Our customers run rows of lathes and machining centres, and today an operator carries parts between them. They need an overhead gantry loader with two carriages, so that one can unload a machine while the other fetches the next blank. We are an automation builder and sell complete loaders. The user fits the grippers.

The loader is bolted to a concrete floor in a hall with coolant mist, chips and passing pallet trucks. The machines fill one side of the row, so all that stands on the floor keeps to one strip. Each carriage moves its gripper along the row, across it and up and down, and turns it between facing down and facing along the row. If power or air fails, nothing may fall: neither the vertical slide nor the part.

We have our own machining, sheet-metal, welding and assembly shops. Foundries, moulders, extruders, coaters and motion-component dealers are in easy reach.

| Target | Value |
|---|---|
| Built a year | 30 |
| Payload per carriage, gripper included | 20 kg, centred 100 mm beyond the tool flange |
| Travel along the row | 4.3 m each, 6.5 m together, 2 m reachable by both |
| Travel across; vertical | 750 mm; 500 mm |
| Speed along; across and vertical | 1.4 m/s; 0.9 m/s |
| Gripper turn of 90 degrees | within 1 s |
| Repeatability at the flange | ±0.3 mm |
| Flange height when raised | at least 1,400 mm |
| Length; height | at most 9.0 m; 3.2 m |
| Floor strip | at most 1.5 m wide |
| Mass | at most 1,800 kg |
| Tool interface | ISO 9409-1-50-4-M6 |
| Supply | 380 V three-phase, 6 kW; air at 6 bar |

## Design

**What hangs on the beam**

I start with the masses, as estimates: 20 kg payload, 27 kg ram and wrist, 20 kg saddle with its drives, 85 kg carriage with its arm. So 47 kg moves vertically, 67 kg across and 152 kg along the row.

The floor strip decides the layout. A bridge between two beams would carry the load best, but its second row of columns would stand among the machines. Its bare beam tube is 317 kg, and three columns with foot and floor plates add about 570 kg, which takes a 1,650 kg loader to some 2,500 kg. I choose one beam with cantilevered arms. The price is twist: 67 kg at 1.26 m is 828 N m, before the arm's own weight.

The beam is a 200 x 140 x 8 tube, 8,050 long. On two columns 5.6 m apart, one loaded arm at mid-span would twist it enough to drop its ram by 0.58 mm. A middle column halves the bay to 2.8 m and the drop to 0.29 mm (414 N m x 1.4 m / 2.5 MN m² x 1.26 m); at the end of travel, 0.87 m outside a column, it is 0.36 mm. This matters because each carriage disturbs the other. So there are three columns of 160 x 8 square tube, on bases that reach 440 mm to the arm side and 240 mm to the rear. The end columns get bolted braces, one outward and one to the arm side, whose feet reach 895 mm out from the column's axis.

With the beam's underside at 1,750, the raised flange is 1,567 above the floor.

**Arm, saddle and ram**

The arm is a 160 x 80 x 6 tube on edge. With 657 N at full reach, 1,155 mm beyond the carriage plate, it sags 0.2 mm. An 80 x 80 x 6 tube would sag 1.1 mm and have no face for two rails 100 apart.

The ram carries its rails and the saddle carries the blocks. With the rails on the saddle, they would need 600 stroke + 200 block spacing + 78 block length, and the saddle plate would grow from 396 to about 880 mm to hold them. The ram is a 6063 extrusion, 120 x 75, of about 7.3 kg. The same section in steel adds 14 kg, and the moving weight would then take 598 of the Z drive's 706 N. Extruding also gives the thick rail face, the rack's rib and the corner screw bosses in one step.

The gripper needs only two directions, so an air swivel turns it instead of a fourth servo per carriage. The payload asks 196 N x 0.175 m = 34 N m; the swivel gives 65 N m at 6 bar.

**Two carriages on one line**

Belts would need two long runs side by side, since on a shared one each carriage's pull would stretch it under the other. A turning screw of this length would whip at 1.4 m/s. One fixed rack serves both carriages, so I use module 2 helical racks and pinions on all three slides.

*Along.* A 750 W servo on an 8:1 reducer and a 24-tooth pinion gives 1.6 m/s at 4,800 rpm and 441 N (11.2 N m / 25.5 mm). A 5:1 reducer would reach that speed at 3,000 rpm with the same thrust, but the motor would feel 64/25 = 2.6 times the load inertia, already about 12 times its own by estimate. Peak thrust of 1,323 N stops 152 kg in 147 mm; the switch flags begin 170 mm early, which leaves 14 ms for switch, bus and controller, to be confirmed from their data.

*Across.* 400 W, 8:1 and the same tooth count give 1.0 m/s and 375 N for 67 kg.

*Vertical.* The weight is 461 N. A 400 W motor at 6:1 gives only 375 N, and at 8:1 only 0.75 m/s at its rated speed. So it is 750 W, 6:1 and 18 teeth: 706 N at 1.0 m/s. The weight puts 1.5 N m on the motor shaft, and the brake holds 4.5 N m.

At low speed the X pinion can see 2.1 kN along the rack, 2.3 kN with the separating force. It overhangs, so the nearer reducer bearing takes about 6.6 kN, the teeth's axial push included. I therefore specify tapered rollers, back to back.

The X rails are size 25, 140 apart. The 828 N m puts 5.9 kN on the two front blocks, nearly 3 kN each before the arm's weight. Y and Z use size 20.

**Ends of travel**

A carriage at full speed holds 195 J; its absorbers take 300 J. If both meet head-on, the two absorbers share 389 J. A post carries carriage 2's inner absorber further out, so that one carriage's ram stays clear of the other's Z motor. If a ram falls its whole travel, it brings 47 kg x 9.81 x 0.63 m = 290 J to an absorber rated 340 J in an emergency. A pin locks the raised ram for service.

**Straight seats on welded tube**

At 30 a year, castings of this length don't repay their patterns. Tubes are sawn and welded. Flats are welded on as rail and rack seats, and milled after stress relief and straightening, so the cut levels the seat and leaves the tube's wall whole. On the beam, the 10 mm seat and 8 mm wall give the rails' M6 screws 18 mm of thread. One rail of each pair and every rack lie against a milled rib. Our saw takes 6 m, so the beam is two lengths, butt welded over the middle column.

The racks are dowelled, but on the ram only at the lower end: over 1.06 m and 20 K, aluminium outgrows steel by about 0.25 mm. Saddle plates, decks and wrist blocks are milled 6061. Trays, covers and the control box are laser-cut, folded 2 mm sheet, which needs no tools of its own.

**Chains, leads and air**

Both X chains lie end to end in one tray behind the beam and loop outward. At the end of travel 2,610 mm of upper run is unsupported. Light chains would need a gliding trough and a second lane, so I take a heavy 80 x 64 series, self-supporting to 3 m. Its loop is 2 x 115 + 64 = 294 high, in a gap of 304.

Y and Z chains carry leads and air on to a valve terminal on the ram. Pilot check valves hold the swivel and the gripper's pressure, and the gripper's valve is detented, so it stays as it was. A stop brakes every axis first; after 0.3 s it removes torque and closes the Z brakes.

**Building it**

Floor plates and columns go first, then the braces and the levelled beam, its rails and rack, the control box and the tray. One carriage after the other follows, with its X chain, arm and X drive. Each ram is built on the bench, pinned in its saddle plate and lifted on as one. Drives sit on slotted plates, so a pinion can be set to its rack or withdrawn with its motor. Beam stops come last, since the blocks run on from the ends.

**Check against the brief**

- Payload: met by calculation for drives, brakes and swivels; the structure is to be load tested.
- Travel along: met, 4.8 m each, 7.27 m together, 2.33 m shared.
- Across and vertical: met, 860 and 600 mm. Beside an arm-side brace, a lowered gripper 200 mm wide and over 125 mm long must stay further out; up to 300 mm long it still has 750 mm.
- Speeds: met by calculation, 1.6, 1.0 and 1.0 m/s.
- Gripper turn: to be tested; 0.5 s expected.
- Repeatability: to be tested. One arm arriving twists beam and columns under the other, and this could use up most of the ±0.3 mm; the pinions' 0.2 mm of backlash comes on top. The sum for the worst positions must be worked out before release, and the columns stiffened if it exceeds the limit.
- Raised flange: met, 1,567 mm.
- Length: met, about 8.16 m with the X chain's loop at its outermost. Height: met, 2.88 m.
- Floor strip: met, about 1.33 m from brace feet to the pendant on the control box.
- Mass: not shown yet, about 1,650 kg estimated against 1,800 kg; the parts' masses have to be added up from the model.
- Tool flange: met, with four M6 threads on a 50 mm circle, a 31.5 mm bore, a 6 mm pin hole and a 63 mm collar. A flat plate would lack the interface's outer centring, so the collar is turned on the flange's tool side. It is 8 mm high and lowers the raised flange by as much.
- Supply: met at rated output, with 3.8 kW of motors and 0.24 kW at 24 V; peaks with several axes accelerating at once are to be measured.
- Nothing falls: ram met by calculation; the check valves' tightness is to be tested with the user's gripper. Trapped air still leaks away in a long failure, and the part could fall on someone, so our interface sheet demands grippers that keep their grip without air, by a spring or a self-locking drive; these may take more of the 20 kg.
- Volume: suits these processes; not costed.
- Hall: not met yet. Leads and air hoses lie bare on the floor, where pallet trucks could catch them; they need a duct, and the columns a guard rail. The floor anchors' pull is still to be calculated, and the control box, with its IP54 fans, tested in coolant mist.

Some weak spots stay open. The racks run open among chips and rely on automatic oiling; wipers must be added at the pinions. The carriages' inner ends have switch flags but no fixed stop, because the other carriage must pass there; a hard-wired overtravel switch is still missing. The cheeks meet the wrist absorbers about 15 degrees off square, which is all that their guided plungers are rated for; the supplier has to approve this. The supplier's load chart must still confirm the X chain's free run.

design.py (build123d, millimetres) builds the pieces and their assembly, and ends with product, the parts list, where each made piece names the folder of its shop programs. Its other words: bodies: what moves as one, the first standing still; joins: how the copies of a body hold; joints: a tree, each at 0 in the pose drawn; stops: copies that meet at the end of a range; couples: gears, screws, belts and cables; cables: drawn only; order: each copy with the way it comes from, and how far; show: about six seconds of the product at work; stands: false if it is held, hung or bolted down; mounted: what a wall, door or bench holds; carries: the load of its use; yearly: how many are made in a year; spec: the ratings, loads, sizes and flows of such a product; drives: what moves each axis; tools: tool points with their payload. Part 1 of 4:

FILE: design.py
"""Overhead gantry loader: one beam on three columns, and two carriages with three rack-driven slides and an air swivel each.

X runs along the beam and the arms point to -Y. Heights that end in _Z are from the floor.
On a carriage x is from the arm's middle; on a saddle and a ram y is from the ram's middle as well.
"""

import math
from collections import namedtuple
from functools import cache
from itertools import accumulate, product as pairs

from build123d import *


UP, DOWN, RIGHT, LEFT, REAR, FRONT = (0, 0, 1), (0, 0, -1), (1, 0, 0), (-1, 0, 0), (0, 1, 0), (0, -1, 0)
BOTH = (-1, 1)


def row(count, pitch, middle=0):
    return [middle + (k - (count - 1) / 2) * pitch for k in range(count)]


def grid(us, vs):
    return list(pairs(us, vs))


def square(across, along=None):
    return grid(row(2, across), row(2, along or across))


def tan(degrees):
    return math.tan(math.radians(degrees))


# ---------------------------------------------------------------- sizes

# Metric screws: pitch, clearance hole (ISO 273), counterbore, and the heads of ISO 4762 and ISO 7380
PITCH = {3: 0.5, 4: 0.7, 5: 0.8, 6: 1, 8: 1.25, 10: 1.5, 16: 2}
FINE = {8: 1, 12: 1, 14: 1.5, 16: 1.5, 25: 1.5}  # the threads of switches, sockets, locks and shock absorbers
TAP_DRILL = {3: 2.5, 4: 3.3, 5: 4.2, 6: 5, 8: 6.8, 10: 8.5, 16: 14}
CLEAR = {3: 3.4, 4: 4.5, 5: 5.5, 6: 6.6, 8: 9, 10: 11, 16: 17.5}
SINK = {3: (6, 10), 5: (9.5, 5.5), 6: (11, 6.5), 10: (17.5, 11)}
CAP_HEAD = {3: (5.5, 2.5), 4: (7, 3), 5: (8.5, 4), 6: (10, 5), 8: (13, 6), 10: (16, 8), 16: (24, 14)}
BUTTON_HEAD = {3: (5.7, 2), 4: (7.6, 2.5), 5: (9.5, 3), 6: (10.5, 4), 8: (14, 5)}
PLAIN_WASHER = {6: (6.4, 12, 1.6), 16: (17, 30, 3)}  # ISO 7089
LOCK_NUT = {8: (13, 4), 14: (17, 5), 16: (24, 8), 25: (30, 8)}  # across the flats, and height
CLINCH, CLINCH_SHANK = {3: (4.2, 6.3, 1.5), 4: (5.4, 7.9, 2)}, 0.9  # self-clinching nuts: hole, body and height
SHEET, BEND_R = 2, 2
FOLD = SHEET + BEND_R
# Laser-cut edges are drawn square and broken 0.3 before the coat: chamfered on the base and head plates, tumbled on pieces to 300 long, and brushed on longer ones

# Columns
COLUMN_X = row(3, 2800)
COLUMN, COLUMN_WALL, COLUMN_R = 160, 8, 12  # wall
BASE_T, BASE_Y, FLOOR_W, FOOT_W = 20, (-440, 240), 640, 560
FOOT_Z = 2 * BASE_T
FOOT_BOLTS = grid((-240, -120, 120, 240), (-400, -220, -100, 100, 210))
ANCHOR_D, ANCHORS = 14, grid(row(2, 600), (-400, -100, 200))  # for M12 floor anchors
VENT_D = 40
RIB_T, RIB_W, RIB_H, TOE = 10, 150, 430, 12
STRUT_W, STRUT_D, STRUT_T, STRUT_TOP_Z = 90, 90, 5, 940
FRONT_LEAN, REAR_LEAN = 20, 9
BEAM_Z, HEAD_L, HEAD_T = 1750, 820, 17
HEAD_Z = BEAM_Z - HEAD_T
HEAD_BOLTS = grid((-375, -250, -125, 125, 250, 375), row(2, 136))
GUSSET_W, GUSSET_H = 310, 265

# Braces of the end columns
BRACE, BRACE_WALL, BRACE_R, BRACE_SLOPE = 80, 4, 8, 59  # wall
PAD_W, PAD_H, PAD_T, PAD_Z = 156, 256, 12, 1108
PAD_BOLTS = grid(row(2, 120), (-113, -57, 57, 113))
BRACE_L = (PAD_Z - PAD_T) / math.sin(math.radians(BRACE_SLOPE))
BRACE_OUT = COLUMN / 2 + PAD_T + (PAD_Z - PAD_T) / tan(BRACE_SLOPE)
SHOE_W, SHOE_L, SHOE_SHIFT, SHOE_HOLES = 150, 240, 25, square(105, 195)

# Profile rail guides, sizes 25 and 20 of ISO 12090-1
Guide = namedtuple("Guide", "width height screw sink block_w block_h block_l steel_l gap holes thread_l")
BIG = Guide(23, 22, 6, 9, 48, 40, 104.6, 78.6, 5.5, square(50, 35), 8)
SMALL = Guide(20, 17.5, 5, 8.5, 44, 30, 77.5, 50.5, 4.6, square(36, 32), 6)
RAIL_PITCH, GUIDE_PLAY = 60, 0.04

# One rail of each pair, and each rack, lies against a milled rib; that rail's blocks lie against two pins
RIB_RISE, PIN_D, PIN_L, PIN_OUT, RACK_PIN_L = 3.5, 6, 20, 5, 32

# Helical racks and pinions, module 2, 19.53 degrees
MODULE, TOOTH_PITCH, BACKLASH = 2, 20 / 3, 0.2
HELIX = math.degrees(math.acos(math.pi * MODULE / TOOTH_PITCH))
FLANK = math.atan(tan(20) / math.cos(math.radians(HELIX)))
RACK, RACK_PITCH, RACK_SINK, RACK_LENGTH = 24, 125, 7, 1500
RACK_BACK = RACK - MODULE
RACK_HOLE = RACK_BACK - 8

# Servo drives: flange sizes 80 (750 W) and 60 (400 W), with planetary reducers of the same flanges
Flange = namedtuple("Flange", "side pilot circle screw shaft shaft_l lip reducer_l body_l cap_l plate slots bearing seats")
F80 = Flange(80, 70, 90, 6, 19, 35, 10, 95, 125, 35, (86, 130), square(56, 110), (20, 42, 12), (-13, 15))
F60 = Flange(60, 50, 70, 5, 14, 30, 8, 75, 75, 25, (66, 110), square(40, 90), (15, 32, 9), (-13, 6))
Drive = namedtuple("Drive", "flange watts torque rpm ratio teeth reach brake_l")
DRIVES = {"X": Drive(F80, 750, 2.39, 4800, 8, 24, 68, 0), "Y": Drive(F60, 400, 1.27, 3000, 8, 24, 64, 0), "Z": Drive(F80, 750, 2.39, 3000, 6, 18, 59, 40)}
RATED_RPM, TOP_RPM, EFFICIENCY, BRAKE_TORQUE = 3000, 5000, 0.94, 4.5  # above its rated speed a motor gives its rated power
MOUNT_T, MOUNT_SLOT, DRIVE_HOLE = 10, 4, 78
NOSE_L, SHOULDER, SHAFT_D, END_SINK, KEY = 18, 21, 16, 6, 5
WASHER_D, WASHER_T = 21, 3
OUTPUT_BEARING, SEAL, LIP_PRESS = (20, 42, 15), (20, 35, 5), 0.3  # tapered roller bearings 32004, back to back
PLUG_SIDE, PLUG_OUT, PINION_LIFT = 10, 8, 1
PITCH_R = {axis: drive.teeth * TOOTH_PITCH / (2 * math.pi) for axis, drive in DRIVES.items()}

# Beam
BEAM_HALF, BEAM_W, BEAM_H, BEAM_WALL, BEAM_R = 4025, 200, 140, 8, 16  # wall
BEAM_TOP_Z = BEAM_Z + BEAM_H
BEAM_JOINT = 30  # between two rail screws
X_SEAT_T, X_SEAT_W, X_SEATS = 10, 30, row(5, RACK_LENGTH)
X_RAILS, X_RAIL_Y, X_RAIL_Z = (3000, 3000, 1980), row(2, 140), BEAM_TOP_Z + X_SEAT_T
X_RAIL_L, X_RACK_L, X_RACK_Y = sum(X_RAILS), len(X_SEATS) * RACK_LENGTH, 16
CAP_D, CAP_PLAY, CAP_HOLE_Z, CAP_HOLES = 32, 0.5, 20, row(2, 40)

# Hydraulic shock absorbers, and the blocks that hold and meet them
Absorber = namedtuple("Absorber", "m length stroke button joules")
LONG, SHORT, LITTLE = Absorber(25, 110, 40, 4, 300), Absorber(25, 85, 25, 4, 130), Absorber(14, 60, 10, 2, 30)
STOP_L, STOP_W, STOP_H, BEAM_STOP_H, STOP_AXIS, STOP_HOLES = 40, 50, 36, 45, 19, square(22, 36)
STOP_Y, X_STAND_OUT, Y_STAND_OUT, X_OVERRUN, Y_OVERRUN = -13, 31, 16, 15, 5

# Limit switches; a flag begins a braking distance before the end of travel and reaches past the absorber's stroke
FLAG_L, FLAG_T, FLAG_HOLE, FLAG_EDGE = 80, 3, 12, 20
X_FLAG, Y_FLAG, X_FLAG_Z, X_FLAG_OUT = (170, 70), (40, 30), 1850, 27
SENSOR_L, SENSOR_W, SENSOR_H, SENSOR_GAP, SENSOR_HOLES = 36, 18, 24, 4, grid(row(2, 12), [0])

# Chain tray
TRAY_X, TRAY_L, TRAY_Y, TRAY_Z, TRAY_W, TRAY_LIPS = row(5, 1500, 8), 1497, 122, 1634, 120, (14, 30)
HANGERS, HANGER_W, HANGER_T, HANGER_R, HANGER_OUT, HANGER_H, HANGER_HOLES = row(4, 440), 25, 6, 8, 145, 200, (155, 185)
TRAY_SCREW_Y, TRAY_ANCHOR, CABLE_DROP, DROP_SLOT = 227, 552, 70, (40, 60, 10)
RAMP_FLAT, RAMP_L, RAMP_R, RAMP_SLOPE = 10, 16, 4, 30  # a turned-down lip, over which a chain runs on and off
X_CHAIN_Y = 175

CARRIAGE_X, RAM_Y = (-1730, 2240), -590
X_TRAVEL = ((-3600, 1200), (-1130, 3670))
Y_TRAVEL, Z_STROKE = (-400, -1260), 600

# Carriage plate and what it carries under its cover
PLATE_T, PLATE_Z = 19, X_RAIL_Z + BIG.block_h
PLATE_X, PLATE_Y, TAIL_X, TAIL_Y = (-205, 135), 105, 40, 245
X_BLOCK_X = (-152, 82)
X_BLOCKS, X_PINS = grid(X_BLOCK_X, X_RAIL_Y), grid(X_BLOCK_X, [X_RAIL_Y[1] + (BIG.block_w + PIN_D) / 2])
X_DRIVE = (-90, X_RACK_Y - PITCH_R["X"])
CARRIAGE_STOPS = (PLATE_X[0] + STOP_L / 2, PLATE_X[1] - STOP_L / 2)
BEAM_STOP_X = X_TRAVEL[1][1] + PLATE_X[1] + X_STAND_OUT + LONG.stroke + LONG.button + X_OVERRUN + STOP_L / 2
POST_D, POST_L, POST_GRIP, STUD_L, RELIEF_D, RELIEF_W = 34, 82, 36, 30, 22.7, 3
CABLE_SLOT_AT, CABLE_SLOT, X_LINK = (-90, 172), (50, 66), 85
X_SENSOR, COLLISION_SENSOR = (-150, BEAM_W / 2 + FLAG_T + SENSOR_GAP + SENSOR_W / 2), (115, 64)
TERMINAL_AT, TERMINAL, TERMINAL_HOLES = (-174, 158), (48, 96, 56), grid([0], row(2, 108))
PUMP_AT, PUMP_HOLES, SPOUT = (85, 0), grid([0], row(2, 60)), (-20, X_RACK_Y)
IO, IO_HOLES, IO_TOP, CARRIAGE_IO = (70, 45, 16), square(62, 37), 22, (-85, 112)
IO_INLET, IO_LINK, IO_PORTS = (-10, -14), (15, -14), grid(row(4, 12.5), [14])
CARRIAGE_EARTHS, Y_LEADS, LEAD_GAP = ((-165, 228), (-134, 140)), (7, 6, 7, 6, 6, 6, 4, 4), 0.3
GRIP_X, GRIP_Y, GRIP_HOLES, GRIP_Z, GRIP_UPPER_Z = -155, (-97, 66), grid(row(2, 66), [0]), 2000, 2040

# Carriage cover
COVER_Z, COVER_TOP_Z, COVER_LEAN, COVER_RETURN = PLATE_Z + 2, 2062, 16, 24
COVER_SCREWS, COVER_NOTCH = (-75, 65, 225), (-135, -80, 36)

# Cross arm
ARM_W, ARM_H, ARM_WALL, ARM_R = 80, 160, 6, 12  # wall
ARM_FOOT_Z, ARM_SKIM, ARM_FOOT_Y = PLATE_Z + PLATE_T, 1, -PLATE_Y - 5
ARM_UNDER_Z = ARM_FOOT_Z - ARM_SKIM
ARM_Z, ARM_TOP_Z = ARM_UNDER_Z + ARM_H / 2, ARM_UNDER_Z + ARM_H
ARM_TIP, ARM_TAIL, TAIL_LEAN, TAIL_T, ARM_CAP_D = -1470, 145, 15, 4, 27

# Its bolts, rails, rack and stops
ARM_BOLTS, ARM_DOWELS, DOWEL_SEAT = grid(row(2, 28), row(3, 90, 15)), grid([0], row(2, 90, 15)), 14
NUT_BAR, NUT_BAR_Y = (50, 230, 15), 15
Y_RAIL_L, Y_RAIL_Y, Y_RAILS, Y_SEAT_T, Y_SEAT_W, Y_MASTER_W = 1240, -822, row(2, 100), 8, 25, 30
Y_RACK_L, Y_RACK_X, Y_RACK_Y, Y_RACK_SEAT_T, Y_RACK_RIB = 1100, 6, -890, 5, 5
Y_STOPS = [end - s * (STOP_L + Y_OVERRUN + SHORT.stroke + SHORT.button + Y_STAND_OUT) for s, end in zip(BOTH, Y_TRAVEL)]
Y_FLAGS = [end + s * (Y_FLAG[0] - Y_FLAG[1]) / 2 for s, end in zip(BOTH, Y_TRAVEL)]
Y_FLAG_X = -5

# Its chain tray and duct
Y_TRAY_X, Y_TRAY_Y, Y_TRAY_Z, Y_TRAY_LIPS = -180, (-1225, -110), 1952, (26, 44)
Y_TRAY_SCREWS, Y_TRAY_SCREW_Z = row(5, 250, -700), 1986
DUCT_END, DUCT_TOP_Z, DUCT_SCREWS, DUCT_SCREW_Z = -560, 2057, (-150, -520), 1968
Y_CHAIN_X, Y_ANCHOR = -125, -590

# Saddle
SADDLE_X, SADDLE_T = ARM_W / 2 + Y_SEAT_T + SMALL.block_h, 20
SADDLE_W, SADDLE_NECK, SADDLE_FOOT_Z, SADDLE_TOP_Z = 280, 160, 1770, 2166
Y_BLOCK_Y, Z_RAILS, Z_BLOCK_Z = row(2, 200), row(2, 100), (1925, 2125)
Y_BLOCKS, Y_PINS = grid(Y_BLOCK_Y, Y_RAILS), grid(Y_BLOCK_Y, [Y_RAILS[1] + (SMALL.block_w + PIN_D) / 2])
Z_BLOCKS, Z_PINS = grid(Z_RAILS, Z_BLOCK_Z), grid([Z_RAILS[1] - (SMALL.block_w + PIN_D) / 2], Z_BLOCK_Z)
Z_RACK_Y = 4
Y_DRIVE, Z_DRIVE = (Y_RACK_X - PITCH_R["Y"], -40), (Z_RACK_Y - PITCH_R["Z"], 1860)
DECK_T, DECK_X, DECK_Y = 12, (-78, SADDLE_X + SADDLE_T), (-SADDLE_W / 2, 55)
DECK_Z = SADDLE_TOP_Z + DECK_T
DECK_SCREWS, DECK_DOWELS = (-115, -50, 45), (-85, 15)
DOWEL_SLOT, DOWEL_PLAY = 2, 0.04  # the front dowel places the deck, and the rear one, in a slot, only keeps it from turning
DECK_NOTCH, Z_OVERRUN = 30, 3  # the ram's absorber meets the saddle plate through it
Y_SENSOR_Z, Z_SENSOR, SADDLE_EARTH = ARM_UNDER_Z - FLAG_T - SENSOR_GAP - SENSOR_W / 2, (74, ARM_Z), (48, -125)
GUARD_X, GUARD_Y, GUARD_GAP, GUARD_SCREWS = (-70, 38), row(2, 120, Y_DRIVE[1]), 3, grid((-28, 20), row(2, 94, Y_DRIVE[1]))
SHELF_X, SHELF_Y, SHELF_LIP, SHELF_SCREWS = (-176, 18), (-209, -82), 30, grid((-55, 0), (-125, -95))
HOOD_TOP_Z, HOOD_SCREWS, HOOD_SCREW_Z, SADDLE_IO = 2245, (-185, -105), 2198, (-35, -175)
Y_LINK = -185
Z_CHAIN_Y, Z_ANCHOR_Z, BRACKET_X, BRACKET_W, BRACKET_H = -115, 2195, 66, 50, 42
BRACKET_SCREWS = grid([76], row(2, 30, Z_CHAIN_Y))
Y_NOZZLE, Z_NOZZLE, OIL_HOLE, NOZZLE_L, NOZZLE_HEAD = (Y_RACK_X, 35), (-4, 2150), (50, -4), 29, 12
LOCK_AT, LOCK_M, LOCK_PIN, LOCK_L, LOCK_STROKE, LOCK_GAP = (-22, 1793), 16, 8, 60, 12, 3  # holds the raised ram for fitting and service

# Ram
RAM_W, RAM_D, RAM_L, RAM_Z, RAM_FACE, RAM_WALL, RAM_BOSS, RAM_R = 120, 75, 1060, 1750, 10, 5, 13, 3  # walls
RAM_FACE_X = SADDLE_X + SADDLE_T + SMALL.block_h
RAM_X, RAM_MID_Z = RAM_FACE_X + RAM_D / 2, RAM_Z + RAM_L / 2
RAM_PORTS = grid([(RAM_FACE - RAM_D) / 2], row(2, 72)) + grid([(RAM_D - RAM_BOSS) / 2], row(2, RAM_W - RAM_BOSS))
HEAD_PORTS = grid([RAM_PORTS[0][0]], (-23, -10))
Z_RACK_L, Z_RACK_Z, Z_RIB = 1160, 2292, (Z_RACK_Y + RACK_BACK, Z_RAILS[1] - SMALL.width / 2)
Z_FLAGS, RAM_FLAG, RAM_FLAG_W, RAM_FLAG_HOLES = (Z_SENSOR[1], Z_SENSOR[1] + Z_STROKE), (46, 26), 58, (24, 38)
RAM_FLAG_X = SADDLE_X + SADDLE_T + SENSOR_H + SENSOR_GAP
End = namedtuple("End", "thick tip nose")
FOOT, HEAD, END_BACK, END_W, END_EAR = End(12, SADDLE_X - RAM_X, -35), End(18, -95, -45), 43, 132, -60
RACK_NOTCH, NOTCH_R, END_STOP, SMALL_BUFFER = (-36.5, -2, 29), 4.5, (SADDLE_X + SADDLE_T / 2 - RAM_X, -24), (20, 15)
TIE_W, TIE_H, TIE_SINK, TIE_HOLES = 50, 44, 10, grid([-12], row(2, 34, Z_RACK_Y + RACK_HOLE))
HOSE_D, HOSE_AT = 36, (8, 2650)
VALVE_BOX_Y, VALVE_BOX_Z, VALVE_WALL_Y, VALVE_LID_Y = (-145, 40), (2545, 2750), -62, -88
VALVE_BOX_SCREWS, VALVE_LID_SCREWS = grid([25], (2570, 2720)), grid([-75], (2570, 2720))
VALVE, VALVE_AT, VALVE_HOLES, VALVE_GRIP = (90, 40, 60), (-56, 2650), grid(row(2, 70), [-14]), 33
FITTING_D, FITTING_L, VALVE_PORTS, VALVE_ROWS = 12, 14, row(2, 16), (27, 45)  # push-in fittings
Z_LINK_Z = 2600

# Wrist
WRIST_Z, SWIVEL, SWIVEL_L, SWIVEL_SHAFT, SWIVEL_HOLES, SWIVEL_SINK, SWIVEL_PORTS = 1642, 104, 90, 22, square(56, 76), 58, row(2, 26)
VANE_D, VANE_L, VANE_HUB, SWIVEL_TORQUE = 94, 64, 26, 65
STOP_PLATE, STOP_PLATE_Z = (108, 132, 12), WRIST_Z + SWIVEL / 2
WRIST_STOPS, WRIST_SWITCHES, SWITCH_M, SWITCH_L, SWITCH_GAP = grid(row(2, 84), [-54]), grid(row(2, 84), [52]), 8, 42, 1.5
WRIST_BLOCK_Z = STOP_PLATE_Z + STOP_PLATE[2]
WRIST_W, WRIST_H, WRIST_BORE, WRIST_HOLES, WRIST_SINK = 90, RAM_Z - FOOT.thick - WRIST_BLOCK_Z, 44, square(28, 70), 13
WINDOW_D, WINDOW_Y, WINDOW_Z, LEAD_HOLE, LEAD_Z, TOOL_SOCKET_M = 15, -8, 1722, 11, 1727, 12
CHEEK_T, CHEEK_R, CHEEK_DROP, CHEEK_LUG, CHEEK_Y, CHEEK_HOLES, CHEEK_KEY, KEYWAY = 12, 30, 55, 50, row(2, 104), row(2, 36), 6, 13.8
TOOL, TOOL_PILOT, TOOL_CIRCLE, TOOL_DOWEL, TOOL_COLLAR = (120, 120, 12), 31.5, 50, 6, (63, 8)  # the collar's diameter and height

# Control box behind the middle column; its own sizes are from the middle of its lower front edge
BOX_L, BOX_D, BOX_H, BOX_Z, BOX_R, BOX_LIPS = 600, 285, 430, 1020, 30, (30, 65)
LID_Z, LID_LIP, JAMB_W, GASKET_T, GASKET_W, LID_GAP = (5, 390), 14, 26, 3, 22, 2
JAMB_X, JAMB_Z = BOX_L / 2 - SHEET - JAMB_W / 2, (BOX_LIPS[0] + BOX_H - BOX_LIPS[1]) / 2
LIP_SCREWS, JAMB_SCREWS = grid(row(3, 270), (16, 377)), grid(row(2, 2 * JAMB_X), [JAMB_Z])
BOX_BOLTS, EAR_T, EAR_BOLTS = grid(row(2, 90), [55]), 5, grid(row(2, 84), (1410, 1448))
EAR = [(-62, 1395), (78, 1395), (78, 1450), (215, 1450), (215, 1458), (100, 1555), (75, 1555), (20, 1465), (-62, 1465)]
FANS, FILTER, FAN_CUT, FAN_R, FAN_HOLES = grid([210], row(3, 127, 225)), 112, 92, 6, square(100)
SOCKETS, SOCKET_CUT, SOCKET_HOLES = ((80, 380, 0), (80, 290, 0), (60, 90, 90)), (66, 35), square(83, 32)

# Its far end and its inside
SWITCH_AT, STOP_BUTTON_AT, INTERFACE_AT, PENDANT_PLUG_AT = grid([75], (135, 205, 275, 345))
DUMP_AT, REGULATOR_AT = grid((41, 113), [40])
BOX_EARTH, COLUMN_EARTH_Z, EARTH_WINDOW = (135, 175), 385, 44
SWITCH_CUT, DUMP_CUT, UNIT_HOLES = 42, 14, grid(row(2, 56), [0])
PENDANT, PENDANT_AT, MAGNET, MAGNETS = (200, 140, 40), (130, 230), (20, 5), square(140, 80)
STANDOFF_D, STANDOFF_L, PANEL, PANEL_Z = 7.1, 12, (540, 320), 200
PANEL_SCREWS = grid(row(2, 516), (52, 348)) + [(0, 167)]
AMPLIFIERS, CONTROLLER_X, AMPLIFIER_Z, AMPLIFIER_D, AMPLIFIER_HOLES = row(6, 60, -15), 205, 270, 160, grid([0], row(2, 160))
DIN_Z, DIN_L, DIN_SCREWS, PANEL_EARTHS = 105, 500, row(3, 220), grid((-225, 255), [175])
MODULES = {"Circuit breaker": ([215], 54, 70), "Contactor": ([160, 113], 45, 90), "Safety relay": ([66], 45, 115), "Power supply": ([10], 63, 115), "Terminal row": ([-78], 110, 50),
           "Brake relays": ([-151], 32, 80)}

# Energy chains: "run" from the fixed end to the loop, "back" from the loop to the moving end, which is "rise" further over
Chain = namedtuple("Chain", "width height wall radius run back rise holes")
# The X chains lie end to end in one tray and loop outward. They are of a heavy series, whose upper run carries itself and its leads from loop to carriage
X_CHAIN_W, X_CHAIN_H, X_CHAIN_WALL, X_CHAIN_R = 80, 64, 7, 115  # wall
X_CHAIN = (X_CHAIN_W, X_CHAIN_H, X_CHAIN_WALL, X_CHAIN_R)
X_CHAIN_Z, Y_CHAIN_Z, Z_CHAIN_X = TRAY_Z + SHEET + X_CHAIN_H / 2, Y_TRAY_Z + SHEET + 14, RAM_FACE_X + 13
X_RISE = PLATE_Z - X_CHAIN_H / 2 - X_CHAIN_Z
CHAINS = {"X1": Chain(*X_CHAIN, 2110, 1145, X_RISE, 40), "X2": Chain(*X_CHAIN, 2447, 772, X_RISE, 40),
          "Y": Chain(66, 28, 4, 80, 590, 405, DECK_Z + SHEET + 14 - Y_CHAIN_Z, 30), "Z": Chain(46, 25, 4, 75, 350, 755, 150, 20)}
END_LINK, LINK_BAR, LINK_PAD, LOOP_LINKS = 50, 3, 6, 6
VALVE_BOX_X = Z_CHAIN_X + CHAINS["Z"].rise + CHAINS["Z"].height / 2 + SHEET


# ---------------------------------------------------------------- features

def at(x=0, y=0, z=0, up=UP, along=None):
    """A place whose z axis points `up` and whose x axis points `along`."""
    return Location(Plane((x, y, z), x_dir=along or (REAR if up in (LEFT, RIGHT) else RIGHT), z_dir=up))


def on(base, points, z=0, over=False):
    """Places at the points of a plane; `over` turns them to face the other way."""
    return [base * at(u, v, z, DOWN if over else UP) for u, v in points]


def bored(spots, d, depth):
    with Locations(*spots):
        Cylinder(d / 2, depth, align=(Align.CENTER, Align.CENTER, Align.MAX), mode=Mode.SUBTRACT)


def clearance(spots, m, depth):
    bored(spots, CLEAR[m], depth)


def nut_holes(spots, m):
    bored(spots, CLINCH[m][0], SHEET)


def counterbored(spots, m, depth, sink=None, d=None):
    with Locations(*spots):
        CounterBoreHole((d or CLEAR[m]) / 2, SINK[m][0] / 2, sink or SINK[m][1], depth)


def tapped(spots, m, depth, blind=False):
    bored(spots, m, depth)
    if blind:
        bored(spots, TAP_DRILL[m], depth + 3 * PITCH[m])


def slab(xs, ys, zs, mode=Mode.ADD):
    with Locations((min(xs), min(ys), min(zs))):
        Box(*(abs(b - a) for a, b in (xs, ys, zs)), align=Align.MIN, mode=mode)


def rod(d, z0, z1, where=(0, 0), mode=Mode.ADD):
    with Locations((*where, (z0 + z1) / 2)):
        Cylinder(d / 2, abs(z1 - z0), mode=mode)


def outline(points, radius=0, sharp=()):
    """A polygon with its corners rounded, but for those numbered in `sharp`; a point may bring its own radius."""
    with BuildSketch() as sketch:
        Polygon(*[p[:2] for p in points], align=None)
        for k, p in enumerate(points):
            if (r := p[2] if len(p) > 2 else radius) and k not in sharp:
                fillet(sketch.vertices().sort_by_distance(Vector(p[:2]))[0], r)
    return sketch.sketch


def tube_section(w, h, wall, r):
    with BuildSketch() as sketch:
        RectangleRounded(w, h, r)
        RectangleRounded(w - 2 * wall, h - 2 * wall, r - wall, mode=Mode.SUBTRACT)
    return sketch.sketch


def prism(plane, sketch, span, mode=Mode.ADD):
    """Extrudes a sketch on one of the three main planes between two coordinates."""
    way = Vector([abs(v) for v in plane.z_dir])
    extrude(Pos(way * min(span)) * (plane * sketch), abs(span[1] - span[0]), dir=way, mode=mode)


def folded(plane, path, span, t=SHEET, r=BEND_R):
    """Bent sheet whose outside follows the path counter-clockwise; a corner may bring its own inside radius."""
    points = [Vector(p[:2]) for p in path]
    normals = [Vector(0, 0, 1).cross(b - a).normalized() for a, b in zip(points, points[1:])]
    inner = [p + (m + n) * (t / (1 + m.dot(n))) for p, m, n in zip(points, normals[:1] + normals, normals + normals[-1:])]
    radii = [0] + [p[2] if len(p) > 2 else r for p in path[1:-1]] + [0]
    ring = [(p.X, p.Y, q and q + t) for p, q in zip(points, radii)] + [(p.X, p.Y, q) for p, q in zip(inner, radii)][::-1]
    prism(plane, outline(ring), span)


def turned(profile):
    revolve(Plane.XZ * outline(profile), Axis.Z)


def rail_holes(length, middle=0):
    return row(math.ceil(length / RAIL_PITCH), RAIL_PITCH, middle)


def rack_holes(length, middle=0):
    return row(math.ceil(length / RACK_PITCH), RACK_PITCH, middle)


def rack_pins(length, middle=0):
    """Two dowel holes to each length of rack, between its last screws."""
    piece = min(length, RACK_LENGTH)
    return [x + s * (rack_holes(piece)[-1] - RACK_PITCH / 2) for x in row(round(length / piece), piece, middle) for s in BOTH]


def flag_holes(reach):
    return grid([FLAG_HOLE], row(2, sum(reach) - 2 * FLAG_EDGE))


def ramp(plane, end, span):
    """The lip at the low end of a tray's floor."""
    knee = end - RAMP_FLAT
    folded(plane, [(end, SHEET), (knee, SHEET, RAMP_R), (knee - RAMP_L, SHEET - RAMP_L * tan(RAMP_SLOPE))], span)


def flange_holes(flange):
    return square(flange.circle / math.sqrt(2))


def about(centre, points, turn=False):
    """A hole pattern moved to a centre, and turned a quarter if asked."""
    return [(centre[0] + (v if turn else u), centre[1] + (u if turn else v)) for u, v in points]


# ---------------------------------------------------------------- columns and braces

def base_outline(width):
    return outline([(-width / 2, BASE_Y[0]), (width / 2, BASE_Y[0]), (width / 2, BASE_Y[1]), (-width / 2, BASE_Y[1])], 5)


@cache
def make_floor_plate():
    with BuildPart() as plate:
        prism(Plane.XY, base_outline(FLOOR_W), (0, BASE_T))
        tapped(on(at(), FOOT_BOLTS, BASE_T), 16, BASE_T)
        bored(on(at(), ANCHORS, BASE_T), ANCHOR_D, BASE_T)
    return plate.part


@cache
def make_foot_plate():
    with BuildPart() as plate:
        prism(Plane.XY, base_outline(FOOT_W), (0, BASE_T))
        clearance(on(at(), FOOT_BOLTS, BASE_T), 16, BASE_T)
        Hole(VENT_D / 2)
    return plate.part


@cache
def make_column(middle):
    """An end column takes a brace pad on two faces; the middle one carries the control box."""
    with BuildPart() as column:
        prism(Plane.XY, tube_section(COLUMN, COLUMN, COLUMN_WALL, COLUMN_R), (0, HEAD_Z - FOOT_Z))
        if middle:
            ears = [at(s * COLUMN / 2, y, z - FOOT_Z, (s, 0, 0)) for s in BOTH for y, z in EAR_BOLTS]
            tapped(ears + [at(x, COLUMN / 2, BOX_Z + z - FOOT_Z, REAR) for x, z in BOX_BOLTS], 8, COLUMN_WALL)
            tapped([at(0, COLUMN / 2, BOX_Z + COLUMN_EARTH_Z - FOOT_Z, REAR)], 4, COLUMN_WALL)
        else:
            for turn in (0, -90):
                tapped(on(Rot(Z=turn) * at(0, -COLUMN / 2, PAD_Z - FOOT_Z, FRONT), PAD_BOLTS), 8, COLUMN_WALL)
    return column.part


def strut_length(lean):
    return (STRUT_TOP_Z - FOOT_Z) / math.cos(math.radians(lean))


@cache
def make_strut(lean):
    # A folded channel, open toward the column, since a tube can't be sawn this steeply
    length, fold = strut_length(lean), 2 * STRUT_T
    ends = lambda depth: (depth * tan(lean), length - depth / tan(lean))
    with BuildPart() as strut:
        folded(Plane.YZ, [(-STRUT_W / 2, STRUT_D), (-STRUT_W / 2, 0), (STRUT_W / 2, 0), (STRUT_W / 2, STRUT_D)], ends(fold), STRUT_T, STRUT_T)
        (a, b), (c, d) = ends(fold), ends(STRUT_D)
        for mitre in ([(a, fold), (c, STRUT_D), (a, STRUT_D)], [(b, fold), (b, STRUT_D), (d, STRUT_D)]):
            prism(Plane.XZ, outline(mitre), row(2, STRUT_W), Mode.SUBTRACT)
    return strut.part


@cache
def make_gusset(width, height):
    with BuildPart() as gusset:
        prism(Plane.XY, outline([(0, 0), (width, 0), (width, TOE), (TOE, height), (0, height)]), row(2, RIB_T))
    return gusset.part


@cache
def make_head_plate():
    with BuildPart() as plate:
        with BuildSketch():
            RectangleRounded(HEAD_L, BEAM_W, 5)
        extrude(amount=HEAD_T)
        clearance(on(at(), HEAD_BOLTS, HEAD_T), 8, HEAD_T)
    return plate.part


@cache
def make_brace_tube():
    half = BRACE / 2
    with BuildPart() as tube:
        prism(Plane.YZ, tube_section(BRACE, BRACE, BRACE_WALL, BRACE_R), (-half, BRACE_L + BRACE))
        split(bisect_by=Plane((0, 0, 0), z_dir=(1, 1 / tan(BRACE_SLOPE), 0)))
        split(bisect_by=Plane((BRACE_L, 0, 0), z_dir=(-1, tan(BRACE_SLOPE), 0)))
    return tube.part


@cache
def make_brace_pad():
    with BuildPart() as pad:
        with BuildSketch():
            RectangleRounded(PAD_W, PAD_H, 3)
        extrude(amount=PAD_T)
        clearance(on(at(), PAD_BOLTS, PAD_T), 8, PAD_T)
    return pad.part


@cache
def make_brace_shoe():
    with BuildPart() as shoe:
        with BuildSketch():
            RectangleRounded(SHOE_W, SHOE_L, 5)
            with Locations(*SHOE_HOLES, (0, SHOE_SHIFT)):  # four anchors and the tube's vent
                Circle(ANCHOR_D / 2, mode=Mode.SUBTRACT)
        extrude(amount=PAD_T)
    return shoe.part


# ---------------------------------------------------------------- beam

HANGER_X = [x + dx for x in TRAY_X for dx in HANGERS]
HANGER_Z = TRAY_Z - HANGER_T
X_FLAGS = [[end + X_SENSOR[0] - s * (X_FLAG[0] - X_FLAG[1]) / 2 for s, end in zip(BOTH, travel)] for travel in X_TRAVEL]
X_RACK_LINE, Y_RACK_LINE = X_RACK_Y + RACK_HOLE, Y_RACK_X + RACK_HOLE
X_RACK_PINS, Y_RACK_PINS = grid(rack_pins(X_RACK_L), [X_RACK_LINE]), grid([Y_RACK_LINE], rack_pins(Y_RACK_L, Y_RACK_Y))
CAP_X = BEAM_HALF + FOLD


@cache
def make_beam(side):
    # Two lengths, butt welded over the middle column and ground flush, since the saw takes 6 m
    # The welder grinds a V on both ends, which are drawn square
    top, half = BEAM_H / 2, lambda points: [(x, v) for x, v in points if (x - BEAM_JOINT) * side > 0]
    rear = lambda points: [at(x, BEAM_W / 2, z - BEAM_Z - top, REAR) for x, z in half(points)]
    with BuildPart() as beam:
        prism(Plane.YZ, tube_section(BEAM_W, BEAM_H, BEAM_WALL, BEAM_R), (BEAM_JOINT, side * BEAM_HALF))
        seats = half(grid(rail_holes(X_RAIL_L), X_RAIL_Y) + grid(rack_holes(X_RACK_L), [X_RACK_LINE]))
        hangers = rear(grid(HANGER_X, [HANGER_Z + z for z in HANGER_HOLES]))
        tapped(on(at(), seats + about((side * BEAM_STOP_X, STOP_Y), STOP_HOLES), top) + hangers, 6, BEAM_WALL)
        bored(on(at(), half(X_RACK_PINS), top), PIN_D, BEAM_WALL)
        tapped(on(at(), half([p for x in COLUMN_X for p in about((x, 0), HEAD_BOLTS)]), -top, over=True), 8, BEAM_WALL)
        tapped(on(at(), grid([side * (CAP_X - CAP_HOLE_Z)], CAP_HOLES), top), 5, BEAM_WALL)
        tapped(rear([p for flags in X_FLAGS for x in flags for p in about((x, X_FLAG_Z), flag_holes(X_FLAG), True)]), 4, BEAM_WALL)
    return beam.part


# The X seats are in lengths that the portal mill's table takes, and the beam is indexed along it
Seat = namedtuple("Seat", "length span thick rib screw holes pins")
X_END_L, Y_RACK_BACK = (X_RAIL_L - X_RACK_L) / 2, RACK_HOLE - RACK_BACK
SEATS = {"X rail seat": Seat(RACK_LENGTH, row(2, X_SEAT_W), X_SEAT_T, None, 6, grid(rail_holes(RACK_LENGTH), [0]), []),
         "X end seat": Seat(X_END_L, row(2, X_SEAT_W), X_SEAT_T, None, 6, grid(rail_holes(X_END_L), [0]), []),
         "X rack seat": Seat(RACK_LENGTH, (X_RACK_Y - MODULE, BEAM_W / 2 - BEAM_R), X_SEAT_T, (X_RACK_Y + RACK_BACK, X_RAIL_Y[1] - BIG.width / 2), 6,
                             grid(rail_holes(RACK_LENGTH), X_RAIL_Y[1:]) + grid(rack_holes(RACK_LENGTH), [X_RACK_LINE]), grid(rack_pins(RACK_LENGTH), [X_RACK_LINE])),
         "Y rail seat": Seat(Y_RAIL_L, row(2, Y_SEAT_W), Y_SEAT_T, None, 5, grid(rail_holes(Y_RAIL_L), [0]), []),
         "Y master seat": Seat(Y_RAIL_L, row(2, Y_MASTER_W), Y_SEAT_T, (-Y_MASTER_W / 2, -SMALL.width / 2), 5, grid(rail_holes(Y_RAIL_L), [0]), []),
         "Y rack seat": Seat(Y_RACK_L, (Y_RACK_BACK - Y_RACK_RIB, Y_RACK_BACK - Y_RACK_RIB + Y_SEAT_W), Y_RACK_SEAT_T, (Y_RACK_BACK - Y_RACK_RIB, Y_RACK_BACK), 6,
                             grid(rack_holes(Y_RACK_L), [0]), grid(rack_pins(Y_RACK_L), [0]))}


@cache
def make_seat(name):
    """A flat that is stitch welded to a tube along both edges, and milled and tapped once that is stress relieved and straightened. The X rack's carries the rear rail too."""
    s = SEATS[name]
    with BuildPart() as seat:
        slab(row(2, s.length), s.span, (0, s.thick))
        if s.rib:
            slab(row(2, s.length), s.rib, (s.thick, s.thick + RIB_RISE))
        tapped(on(at(), s.holes, s.thick), s.screw, s.thick)
        if s.pins:
            bored(on(at(), s.pins, s.thick), PIN_D, s.thick)
    return seat.part


@cache
def make_cap(across, high, depth):
    """A pan over a tube's end; its +Y flange lies on the tube and takes the screws."""
    u, v0, v1 = across / 2 + CAP_PLAY + SHEET, -high / 2 - CAP_PLAY - SHEET, high / 2 + SHEET
    with BuildPart() as cap:
        folded(Plane.XZ, [(-u, depth), (-u, 0), (u, 0), (u, depth)], (v0 + FOLD, v1 - FOLD))
        folded(Plane.YZ, [(v0, depth), (v0, 0), (v1, 0), (v1, depth)], (FOLD - u, u - FOLD))
        clearance([at(x, v1, CAP_HOLE_Z, REAR) for x in CAP_HOLES], 5, SHEET)
    return cap.part


@cache
def make_stop_block(height, holder=False):
    """A solid block meets a shock absorber; a holder carries one."""
    with BuildPart() as block:
        with BuildSketch():
            RectangleRounded(STOP_L, STOP_W, 2)
        extrude(amount=height)
        counterbored(on(at(), STOP_HOLES, height), 6, height)
        if holder:
            tapped([at(STOP_L / 2, 0, STOP_AXIS, RIGHT)], LONG.m, STOP_L)
    return block.part


@cache
def make_flag(reach):
    with BuildPart() as flag:
        with BuildSketch():
            RectangleRounded(FLAG_L, sum(reach), 2, align=(Align.MIN, Align.CENTER))
        extrude(amount=FLAG_T)
        clearance(on(at(), flag_holes(reach), FLAG_T), 4, FLAG_T)
    return flag.part


@cache
def make_angle_flag():
    """The switch of carriage 2 looks down on these, and that of carriage 1 sideways at the flat ones, so each passes the other's flags."""
    top = PLATE_Z - SENSOR_H - SENSOR_GAP - X_FLAG_Z
    with BuildPart() as flag:
        folded(Plane.XZ, [(0, 0), (top, 0), (top, X_FLAG_OUT)], row(2, sum(X_FLAG)), FLAG_T, FLAG_T)
        clearance(on(at(), flag_holes(X_FLAG), FLAG_T), 4, FLAG_T)
    return flag.part


@cache
def make_hanger():
    with BuildPart() as hanger:
        folded(Plane.YZ, [(0, HANGER_H), (0, 0), (HANGER_OUT, 0)], row(2, HANGER_W), HANGER_T, HANGER_R)
        clearance([at(0, HANGER_T, z, REAR) for z in HANGER_HOLES], 6, HANGER_T)
        tapped([at(0, TRAY_SCREW_Y - BEAM_W / 2, HANGER_T)], 5, HANGER_T)
    return hanger.part


@cache
def make_tray(anchor=False, end=False):
    """The two trays that anchor a chain have a slot on each side of it, for the harness."""
    with BuildPart() as tray:
        folded(Plane.YZ, [(0, TRAY_LIPS[0]), (0, 0), (TRAY_W, 0), (TRAY_W, TRAY_LIPS[1])], row(2, TRAY_L))
        if end:
            ramp(Plane.XZ, -TRAY_L / 2, (FOLD + SHEET, TRAY_W - FOLD - SHEET))
        holes = grid(HANGERS, [TRAY_SCREW_Y - TRAY_Y])
        if anchor:
            holes += grid([TRAY_ANCHOR], row(2, CHAINS["X1"].holes, X_CHAIN_Y - TRAY_Y))
            with BuildSketch():
                with Locations(*grid(row(2, 2 * CABLE_DROP, TRAY_ANCHOR), [X_CHAIN_Y - TRAY_Y])):
                    RectangleRounded(*DROP_SLOT)
            extrude(amount=SHEET, mode=Mode.SUBTRACT)
        clearance(on(at(), holes, SHEET), 5, SHEET)
    return tray.part


# ---------------------------------------------------------------- control box

BOX_INSIDE = BOX_L / 2 - SHEET
PANEL_Y = STANDOFF_L + SHEET


@cache
def make_box_shell():
    with BuildPart() as shell:
        folded(Plane.YZ, [(BOX_D, BOX_H - BOX_LIPS[1]), (BOX_D, BOX_H, BOX_R), (0, BOX_H), (0, 0), (BOX_D, 0), (BOX_D, BOX_LIPS[0])], row(2, 2 * BOX_INSIDE))
        clearance([at(x, 0, z, FRONT) for x, z in BOX_BOLTS], 8, SHEET)
        bored([at(x, 0, z, FRONT) for x, z in PANEL_SCREWS], STANDOFF_D, SHEET)
        bored([at(0, 0, COLUMN_EARTH_Z, FRONT)], EARTH_WINDOW, SHEET)
        nut_holes([at(x, BOX_D, z, REAR) for x, z in LIP_SCREWS], 4)
    return shell.part


def end_sockets(fans):
    return SOCKETS if fans else [(*INTERFACE_AT, 0), (*PENDANT_PLUG_AT, 0)]


def end_nuts(fans):
    """Where the units on an end of the box are screwed on."""
    nuts = [p for centre in FANS for p in about(centre, FAN_HOLES)] + [p for u, v, turn in end_sockets(fans) for p in about((u, v), SOCKET_HOLES, turn)]
    return nuts if fans else nuts + [p for centre in (SWITCH_AT, STOP_BUTTON_AT, DUMP_AT, REGULATOR_AT) for p in about(centre, UNIT_HOLES)]


@cache
def make_box_end(fans):
    """The near end takes the fans and plugs; the far end the outlet filters, switches, the sockets for interface and pendant, and the air units."""
    with BuildPart() as end:
        prism(Plane.XY, outline([(0, 0), (BOX_D, 0), (BOX_D, BOX_H, BOX_R + SHEET), (0, BOX_H)], FOLD), (0, SHEET))
        with BuildSketch():
            with Locations(*FANS):
                RectangleRounded(FAN_CUT, FAN_CUT, FAN_R)
            for u, v, turn in end_sockets(fans):
                with Locations((u, v)):
                    RectangleRounded(*SOCKET_CUT, 2, rotation=turn)
            if not fans:
                with Locations(SWITCH_AT, STOP_BUTTON_AT):
                    Circle(SWITCH_CUT / 2)
                with Locations(DUMP_AT):
                    Circle(DUMP_CUT / 2)
        extrude(amount=SHEET, mode=Mode.SUBTRACT)
        nut_holes(on(at(), end_nuts(fans) + ([] if fans else [BOX_EARTH]), SHEET), 4)
    return end.part


@cache
def make_box_ear():
    with BuildPart() as ear:
        prism(Plane.XY, outline([(y, z - BOX_Z - BOX_H) for y, z in EAR], 3, sharp=(2, 3)), (0, EAR_T))
        clearance(on(at(0, -BOX_Z - BOX_H), EAR_BOLTS, EAR_T), 8, EAR_T)
    return ear.part


@cache
def make_box_jamb():
    """Welded in between the shell's lips, so that the lid's gasket has a face all round."""
    with BuildPart() as jamb:
        slab(row(2, JAMB_W), row(2, BOX_H - sum(BOX_LIPS)), (0, SHEET))
        nut_holes([at(z=SHEET)], 4)
    return jamb.part


@cache
def make_box_lid():
    x = BOX_L / 2 + CAP_PLAY + SHEET
    with BuildPart() as lid:
        folded(Plane.XZ, [(-x, LID_LIP), (-x, 0), (x, 0), (x, LID_LIP)], LID_Z)
        clearance(on(at(), LIP_SCREWS + JAMB_SCREWS, SHEET), 4, SHEET)
    return lid.part


PANEL_NUTS = [p for x in (*AMPLIFIERS, CONTROLLER_X) for p in about((x, AMPLIFIER_Z), AMPLIFIER_HOLES)] + grid(DIN_SCREWS, [DIN_Z]) + PANEL_EARTHS


@cache
def make_mounting_panel():
    with BuildPart() as panel:
        with BuildSketch():
            with Locations((0, PANEL_Z)):
                RectangleRounded(*PANEL, 4)
        extrude(amount=SHEET)
        clearance(on(at(), PANEL_SCREWS, SHEET), 5, SHEET)
        nut_holes(on(at(), PANEL_NUTS, SHEET), 4)
    return panel.part


# ---------------------------------------------------------------- carriage and arm

X_LINKS = row(2, 2 * X_LINK, CABLE_SLOT_AT[0])
PLATE_OUTLINE = [(PLATE_X[0], -PLATE_Y), (PLATE_X[1], -PLATE_Y), (PLATE_X[1], PLATE_Y), (TAIL_X, PLATE_Y, 12), (TAIL_X, TAIL_Y), (PLATE_X[0], TAIL_Y)]

@cache
def make_carriage_plate():
    top, under = at(z=PLATE_T), lambda points: on(at(), points, over=True)
    with BuildPart() as plate:
        prism(Plane.XY, outline(PLATE_OUTLINE, 4), (0, PLATE_T))
        with BuildSketch():
            with Locations(X_DRIVE):
                Circle(DRIVE_HOLE / 2)
            with Locations(CABLE_SLOT_AT):
                RectangleRounded(*CABLE_SLOT, 12)
        extrude(amount=PLATE_T, mode=Mode.SUBTRACT)
        counterbored(on(top, [p for block in X_BLOCKS for p in about(block, BIG.holes)]), 6, PLATE_T)
        counterbored(under(ARM_BOLTS), 10, PLATE_T)
        bored(on(top, ARM_DOWELS), 8, DOWEL_SEAT)
        bored(on(top, X_PINS), PIN_D, PLATE_T)
        bored(on(top, about(PUMP_AT, [SPOUT])), 9, PLATE_T)
        tapped(on(top, about(X_DRIVE, F80.slots) + [p for x in CARRIAGE_STOPS for p in about((x, STOP_Y), STOP_HOLES)]), 6, PLATE_T)
        tapped(on(top, about(PUMP_AT, PUMP_HOLES) + grid(X_LINKS, row(2, CHAINS["X1"].holes, X_CHAIN_Y))), 5, PLATE_T)
        tapped(on(top, about(TERMINAL_AT, TERMINAL_HOLES) + [p for y in GRIP_Y for p in about((GRIP_X, y), GRIP_HOLES)] + [*CARRIAGE_EARTHS]), 4, 9, blind=True)
        tapped([at(PLATE_X[0], y, PLATE_T / 2, LEFT) for y in COVER_SCREWS], 4, 9, blind=True)
        tapped(on(top, about(CARRIAGE_IO, IO_HOLES) + about(COLLISION_SENSOR, SENSOR_HOLES)) + under(about(X_SENSOR, SENSOR_HOLES)), 3, 8, blind=True)
    return plate.part


@cache
def make_buffer_post():
    """Carries the inner absorber of carriage 2 so far out that ram and Z motor stay apart when the carriages meet."""
    r, stud = POST_D / 2, LONG.m / 2
    with BuildPart() as post:
        turned([(0, -STUD_L), (stud - 1, -STUD_L), (stud, 1 - STUD_L), (stud, -RELIEF_W), (RELIEF_D / 2, -RELIEF_W), (RELIEF_D / 2, 0), (r - 0.5, 0), (r, 0.5),
                (r, POST_L - 0.5), (r - 0.5, POST_L), (0, POST_L)])
        tapped([at(z=POST_L)], LONG.m, POST_GRIP + 4)
        bored([at(z=POST_L)], LONG.m - FINE[LONG.m], POST_GRIP + 9)
    return post.part


ARM_CAP_Y = ARM_TIP - FOLD


@cache
def make_arm_tube():
    side = lambda points: [at(ARM_W / 2, y, z, RIGHT) for y, z in points]
    with BuildPart() as arm:
        prism(Plane.XZ, tube_section(ARM_W, ARM_H, ARM_WALL, ARM_R), (ARM_TIP, ARM_TAIL + ARM_H))
        split(bisect_by=Plane((0, ARM_TAIL, 0), z_dir=(0, -1, -tan(TAIL_LEAN))))
        slab(row(2, ARM_W), (ARM_FOOT_Y, ARM_TAIL + ARM_H), (-ARM_H / 2, ARM_SKIM - ARM_H / 2), Mode.SUBTRACT)
        clearance(on(at(), ARM_BOLTS, -ARM_H / 2, over=True), 10, ARM_WALL)
        bored(on(at(), ARM_DOWELS, -ARM_H / 2, over=True), 8, ARM_WALL)
        tray = [at(-ARM_W / 2, y, Y_TRAY_SCREW_Z - ARM_Z, LEFT) for y in Y_TRAY_SCREWS]
        tapped(side(grid(rail_holes(Y_RAIL_L, Y_RAIL_Y), Y_RAILS) + grid([ARM_CAP_Y + CAP_HOLE_Z], CAP_HOLES)) + tray, 5, ARM_WALL)
        rack = on(at(), grid([Y_RACK_LINE], rack_holes(Y_RACK_L, Y_RACK_Y)), ARM_H / 2)
        bored(on(at(), Y_RACK_PINS, ARM_H / 2), PIN_D, ARM_WALL)
        tapped(rack + side([p for y in Y_STOPS for p in about((y, 0), STOP_HOLES)]), 6, ARM_WALL)
        tapped(on(at(), [p for y in Y_FLAGS for p in about((Y_FLAG_X, y), flag_holes(Y_FLAG))], -ARM_H / 2, over=True), 4, ARM_WALL)
    return arm.part


@cache
def make_nut_bar():
    with BuildPart() as bar:  # lies in the arm's root and takes its bolts and dowels
        slab(row(2, NUT_BAR[0]), row(2, NUT_BAR[1]), (0, NUT_BAR[2]))
        tapped(on(at(0, -NUT_BAR_Y), ARM_BOLTS, NUT_BAR[2]), 10, NUT_BAR[2])
        bored(on(at(0, -NUT_BAR_Y), ARM_DOWELS, NUT_BAR[2]), 8, NUT_BAR[2])
    return bar.part


@cache
def make_arm_tail():
    with BuildPart() as tail:
        with BuildSketch():
            RectangleRounded(ARM_W - ARM_WALL, ARM_H, ARM_R - ARM_WALL / 2)
        extrude(amount=TAIL_T)
    return tail.part


@cache
def make_carriage_cover():
    """Over the X reducer, the terminal box and the I/O module; open toward the arm."""
    x0, x1, y0, high = PLATE_X[0] - SHEET, -ARM_W / 2 - 2, -PLATE_Y - SHEET - 1, COVER_TOP_Z - COVER_Z
    foot, lean = ARM_FOOT_Z + 1 - COVER_Z, tan(COVER_LEAN)
    ridge = TAIL_Y + SHEET - high * lean
    flat = ridge - FOLD * tan((90 - COVER_LEAN) / 2)
    with BuildPart() as cover:
        folded(Plane.XZ, [(x1, high), (x0, high), (x0, 0)], (y0 + FOLD, flat))
        folded(Plane.YZ, [(ridge + (high - foot) * lean, foot), (ridge, high), (y0 + FOLD, high)], (x0 + FOLD, x1))
        folded(Plane.XY, [(x0, 0), (x0, y0), (x0 + COVER_RETURN, y0)], (0, high - FOLD))
        prism(Plane.YZ, outline([(flat, 0), (flat + (high - FOLD) * lean, 0), (flat, high - FOLD)]), (x0, x0 + SHEET))
        left, front, rear = COVER_NOTCH
        prism(Plane.XY, outline([(left, front, 6), (x1, front), (x1, rear), (left, rear, 6)]), (high - SHEET, high), Mode.SUBTRACT)
        clearance([at(x0, y, PLATE_Z + PLATE_T / 2 - COVER_Z, LEFT) for y in COVER_SCREWS], 4, SHEET)
    return cover.part


@cache
def make_y_tray():
    with BuildPart() as tray:
        folded(Plane.XZ, [(Y_TRAY_X, Y_TRAY_LIPS[0]), (Y_TRAY_X, 0), (-ARM_W / 2, 0), (-ARM_W / 2, Y_TRAY_LIPS[1])], Y_TRAY_Y)
        ramp(Plane.YZ, Y_TRAY_Y[0], (Y_TRAY_X + FOLD + SHEET, -ARM_W / 2 - FOLD - SHEET))
        clearance([at(-ARM_W / 2, y, Y_TRAY_SCREW_Z - Y_TRAY_Z, RIGHT) for y in Y_TRAY_SCREWS], 5, SHEET)
        clearance(on(at(), grid(row(2, CHAINS["Y"].holes, Y_CHAIN_X), [Y_ANCHOR]), SHEET), 5, SHEET)
        nut_holes([at(Y_TRAY_X, y, DUCT_SCREW_Z - Y_TRAY_Z, LEFT) for y in DUCT_SCREWS], 4)
    return tray.part


@cache
def make_duct_cover():
    x0, high = Y_TRAY_X - SHEET, DUCT_TOP_Z - Y_TRAY_Z
    with BuildPart() as duct:
        folded(Plane.XZ, [(-ARM_W / 2 - 1, high), (x0, high), (x0, 0)], (DUCT_END, Y_TRAY_Y[1]))
        clearance([at(x0, y, DUCT_SCREW_Z - Y_TRAY_Z, LEFT) for y in DUCT_SCREWS], 4, SHEET)
    return duct.part


@cache
def make_reducer_plate(size):
    """Its slots let the pinion be set to the rack."""
    flange = {80: F80, 60: F60}[size]
    with BuildPart() as plate:
        with BuildSketch():
            RectangleRounded(*flange.plate, 4)
            Circle(flange.pilot / 2, mode=Mode.SUBTRACT)
            with Locations(*flange.slots):
                SlotCenterToCenter(MOUNT_SLOT, CLEAR[6], rotation=90, mode=Mode.SUBTRACT)
        extrude(amount=MOUNT_T)
        chamfer([e for e in plate.edges().filter_by(GeomType.CIRCLE).group_by(Axis.Z)[-1] if e.radius > flange.pilot / 4], 0.5)
        counterbored(on(at(), flange_holes(flange), over=True), flange.screw, MOUNT_T)
    return plate.part


@cache
def make_pinion_washer():
    with BuildPart() as washer:
        rod(WASHER_D, 0, WASHER_T)
        chamfer(washer.edges().group_by(Axis.Z)[-1], 0.5)
        clearance([at(z=WASHER_T)], 5, WASHER_T)
    return washer.part


# ---------------------------------------------------------------- saddle

SADDLE_RIGHT = [(SADDLE_NECK / 2, SADDLE_FOOT_Z - ARM_Z), (SADDLE_NECK / 2, -ARM_H / 2, 12), (SADDLE_W / 2, -ARM_H / 2), (SADDLE_W / 2, SADDLE_TOP_Z - ARM_Z)]


@cache
def make_saddle_plate():
    """Drawn flat: x along the arm, y up from the arm's middle, z from the Y blocks to the Z blocks."""
    lifted, top = at(0, -ARM_Z), SADDLE_TOP_Z - ARM_Z
    with BuildPart() as plate:
        prism(Plane.XY, outline(SADDLE_RIGHT + [(-p[0], *p[1:]) for p in SADDLE_RIGHT[::-1]], 4), (0, SADDLE_T))
        bored(on(lifted, [Z_DRIVE], SADDLE_T), DRIVE_HOLE, SADDLE_T)
        counterbored(on(at(), [p for block in Y_BLOCKS for p in about(block, SMALL.holes)], SADDLE_T), 5, SADDLE_T)
        counterbored(on(lifted, [p for block in Z_BLOCKS for p in about(block, SMALL.holes, True)], over=True), 5, SADDLE_T)
        tapped(on(lifted, about(Z_DRIVE, F80.slots, True), SADDLE_T) + on(at(), STOP_HOLES, SADDLE_T) + on(lifted, [Z_NOZZLE], SADDLE_T), 6, SADDLE_T)
        tapped(on(lifted, [LOCK_AT], SADDLE_T), LOCK_M, SADDLE_T)
        bored(on(at(), Y_PINS, SADDLE_T) + on(lifted, Z_PINS, SADDLE_T), PIN_D, SADDLE_T)
        tapped(on(lifted, about(Z_SENSOR, SENSOR_HOLES, True), SADDLE_T) + on(lifted, about((0, Y_SENSOR_Z), SENSOR_HOLES), over=True), 3, 8, blind=True)
        tapped([at(y, top, SADDLE_T / 2, REAR) for y in DECK_SCREWS], 6, 12, blind=True)
        bored([at(y, top, SADDLE_T / 2, REAR) for y in DECK_DOWELS], 6, 12)
    return plate.part


DECK_LINE = SADDLE_X + SADDLE_T / 2


@cache
def make_saddle_deck():
    top, floor, (near, far) = at(z=DECK_T), DECK_LINE - DECK_NOTCH / 2, row(2, DECK_NOTCH, END_STOP[1])
    notch = [(DECK_X[1], near), (floor, near, 9), (floor, far, 9), (DECK_X[1], far)]
    with BuildPart() as deck:
        prism(Plane.XY, outline([(DECK_X[0], DECK_Y[0]), (DECK_X[1], DECK_Y[0]), *notch, (DECK_X[1], DECK_Y[1]), (DECK_X[0], DECK_Y[1], 20)], 4), (0, DECK_T))
        bored(on(top, [Y_DRIVE]), DRIVE_HOLE, DECK_T)
        counterbored(on(top, grid([DECK_LINE], DECK_SCREWS)), 6, DECK_T)
        bored(on(top, [(DECK_LINE, DECK_DOWELS[0])]), PIN_D, DECK_T)
        with BuildSketch():
            with Locations((DECK_LINE, DECK_DOWELS[1])):
                SlotCenterToCenter(DOWEL_SLOT, PIN_D + DOWEL_PLAY, rotation=90)
        extrude(amount=DECK_T, mode=Mode.SUBTRACT)
        tapped(on(top, about(Y_DRIVE, F60.slots, True) + [Y_NOZZLE]), 6, DECK_T)
        bored(on(top, [OIL_HOLE]), CLEAR[8], DECK_T)
        tapped(on(top, SHELF_SCREWS + BRACKET_SCREWS), 5, DECK_T)
        tapped(on(top, GUARD_SCREWS + [SADDLE_EARTH]), 4, DECK_T)
    return deck.part


@cache
def make_pinion_guard():
    """A pan under the deck that keeps fingers from the Y pinion. The drive goes in and out through its roof, and the rack passes under two steps in its walls."""
    (x0, x1), (y0, y1), arm = GUARD_X, GUARD_Y, ARM_TOP_Z - SADDLE_TOP_Z
    rim, step, lip = arm + GUARD_GAP, arm + Y_RACK_SEAT_T + RACK + GUARD_GAP, arm - SHEET
    with BuildPart() as guard:
        folded(Plane.XZ, [(x1, rim), (x1, 0), (x0, 0), (x0, lip), (-ARM_W / 2 - GUARD_GAP, lip)], (y0 + FOLD, y1 - FOLD))
        folded(Plane.YZ, [(y1, rim), (y1, 0), (y0, 0), (y0, rim)], (x0 + FOLD, x1 - FOLD))
        slab((Y_RACK_X - MODULE - GUARD_GAP, x1 - FOLD), GUARD_Y, (rim, step), Mode.SUBTRACT)
        bored(on(at(), [Y_DRIVE]), DRIVE_HOLE, SHEET)
        clearance(on(at(), GUARD_SCREWS), 4, SHEET)
    return guard.part


@cache
def make_chain_shelf():
    with BuildPart() as shelf:
        folded(Plane.XZ, [(SHELF_X[0], SHELF_LIP), (SHELF_X[0], 0), (SHELF_X[1], 0)], SHELF_Y)
        clearance(on(at(), SHELF_SCREWS + grid(row(2, CHAINS["Y"].holes, Y_CHAIN_X), [Y_LINK]), SHEET), 5, SHEET)
        nut_holes(on(at(), about(SADDLE_IO, IO_HOLES), SHEET), 3)
        nut_holes([at(SHELF_X[0], y, HOOD_SCREW_Z - DECK_Z, LEFT) for y in HOOD_SCREWS], 4)
    return shelf.part
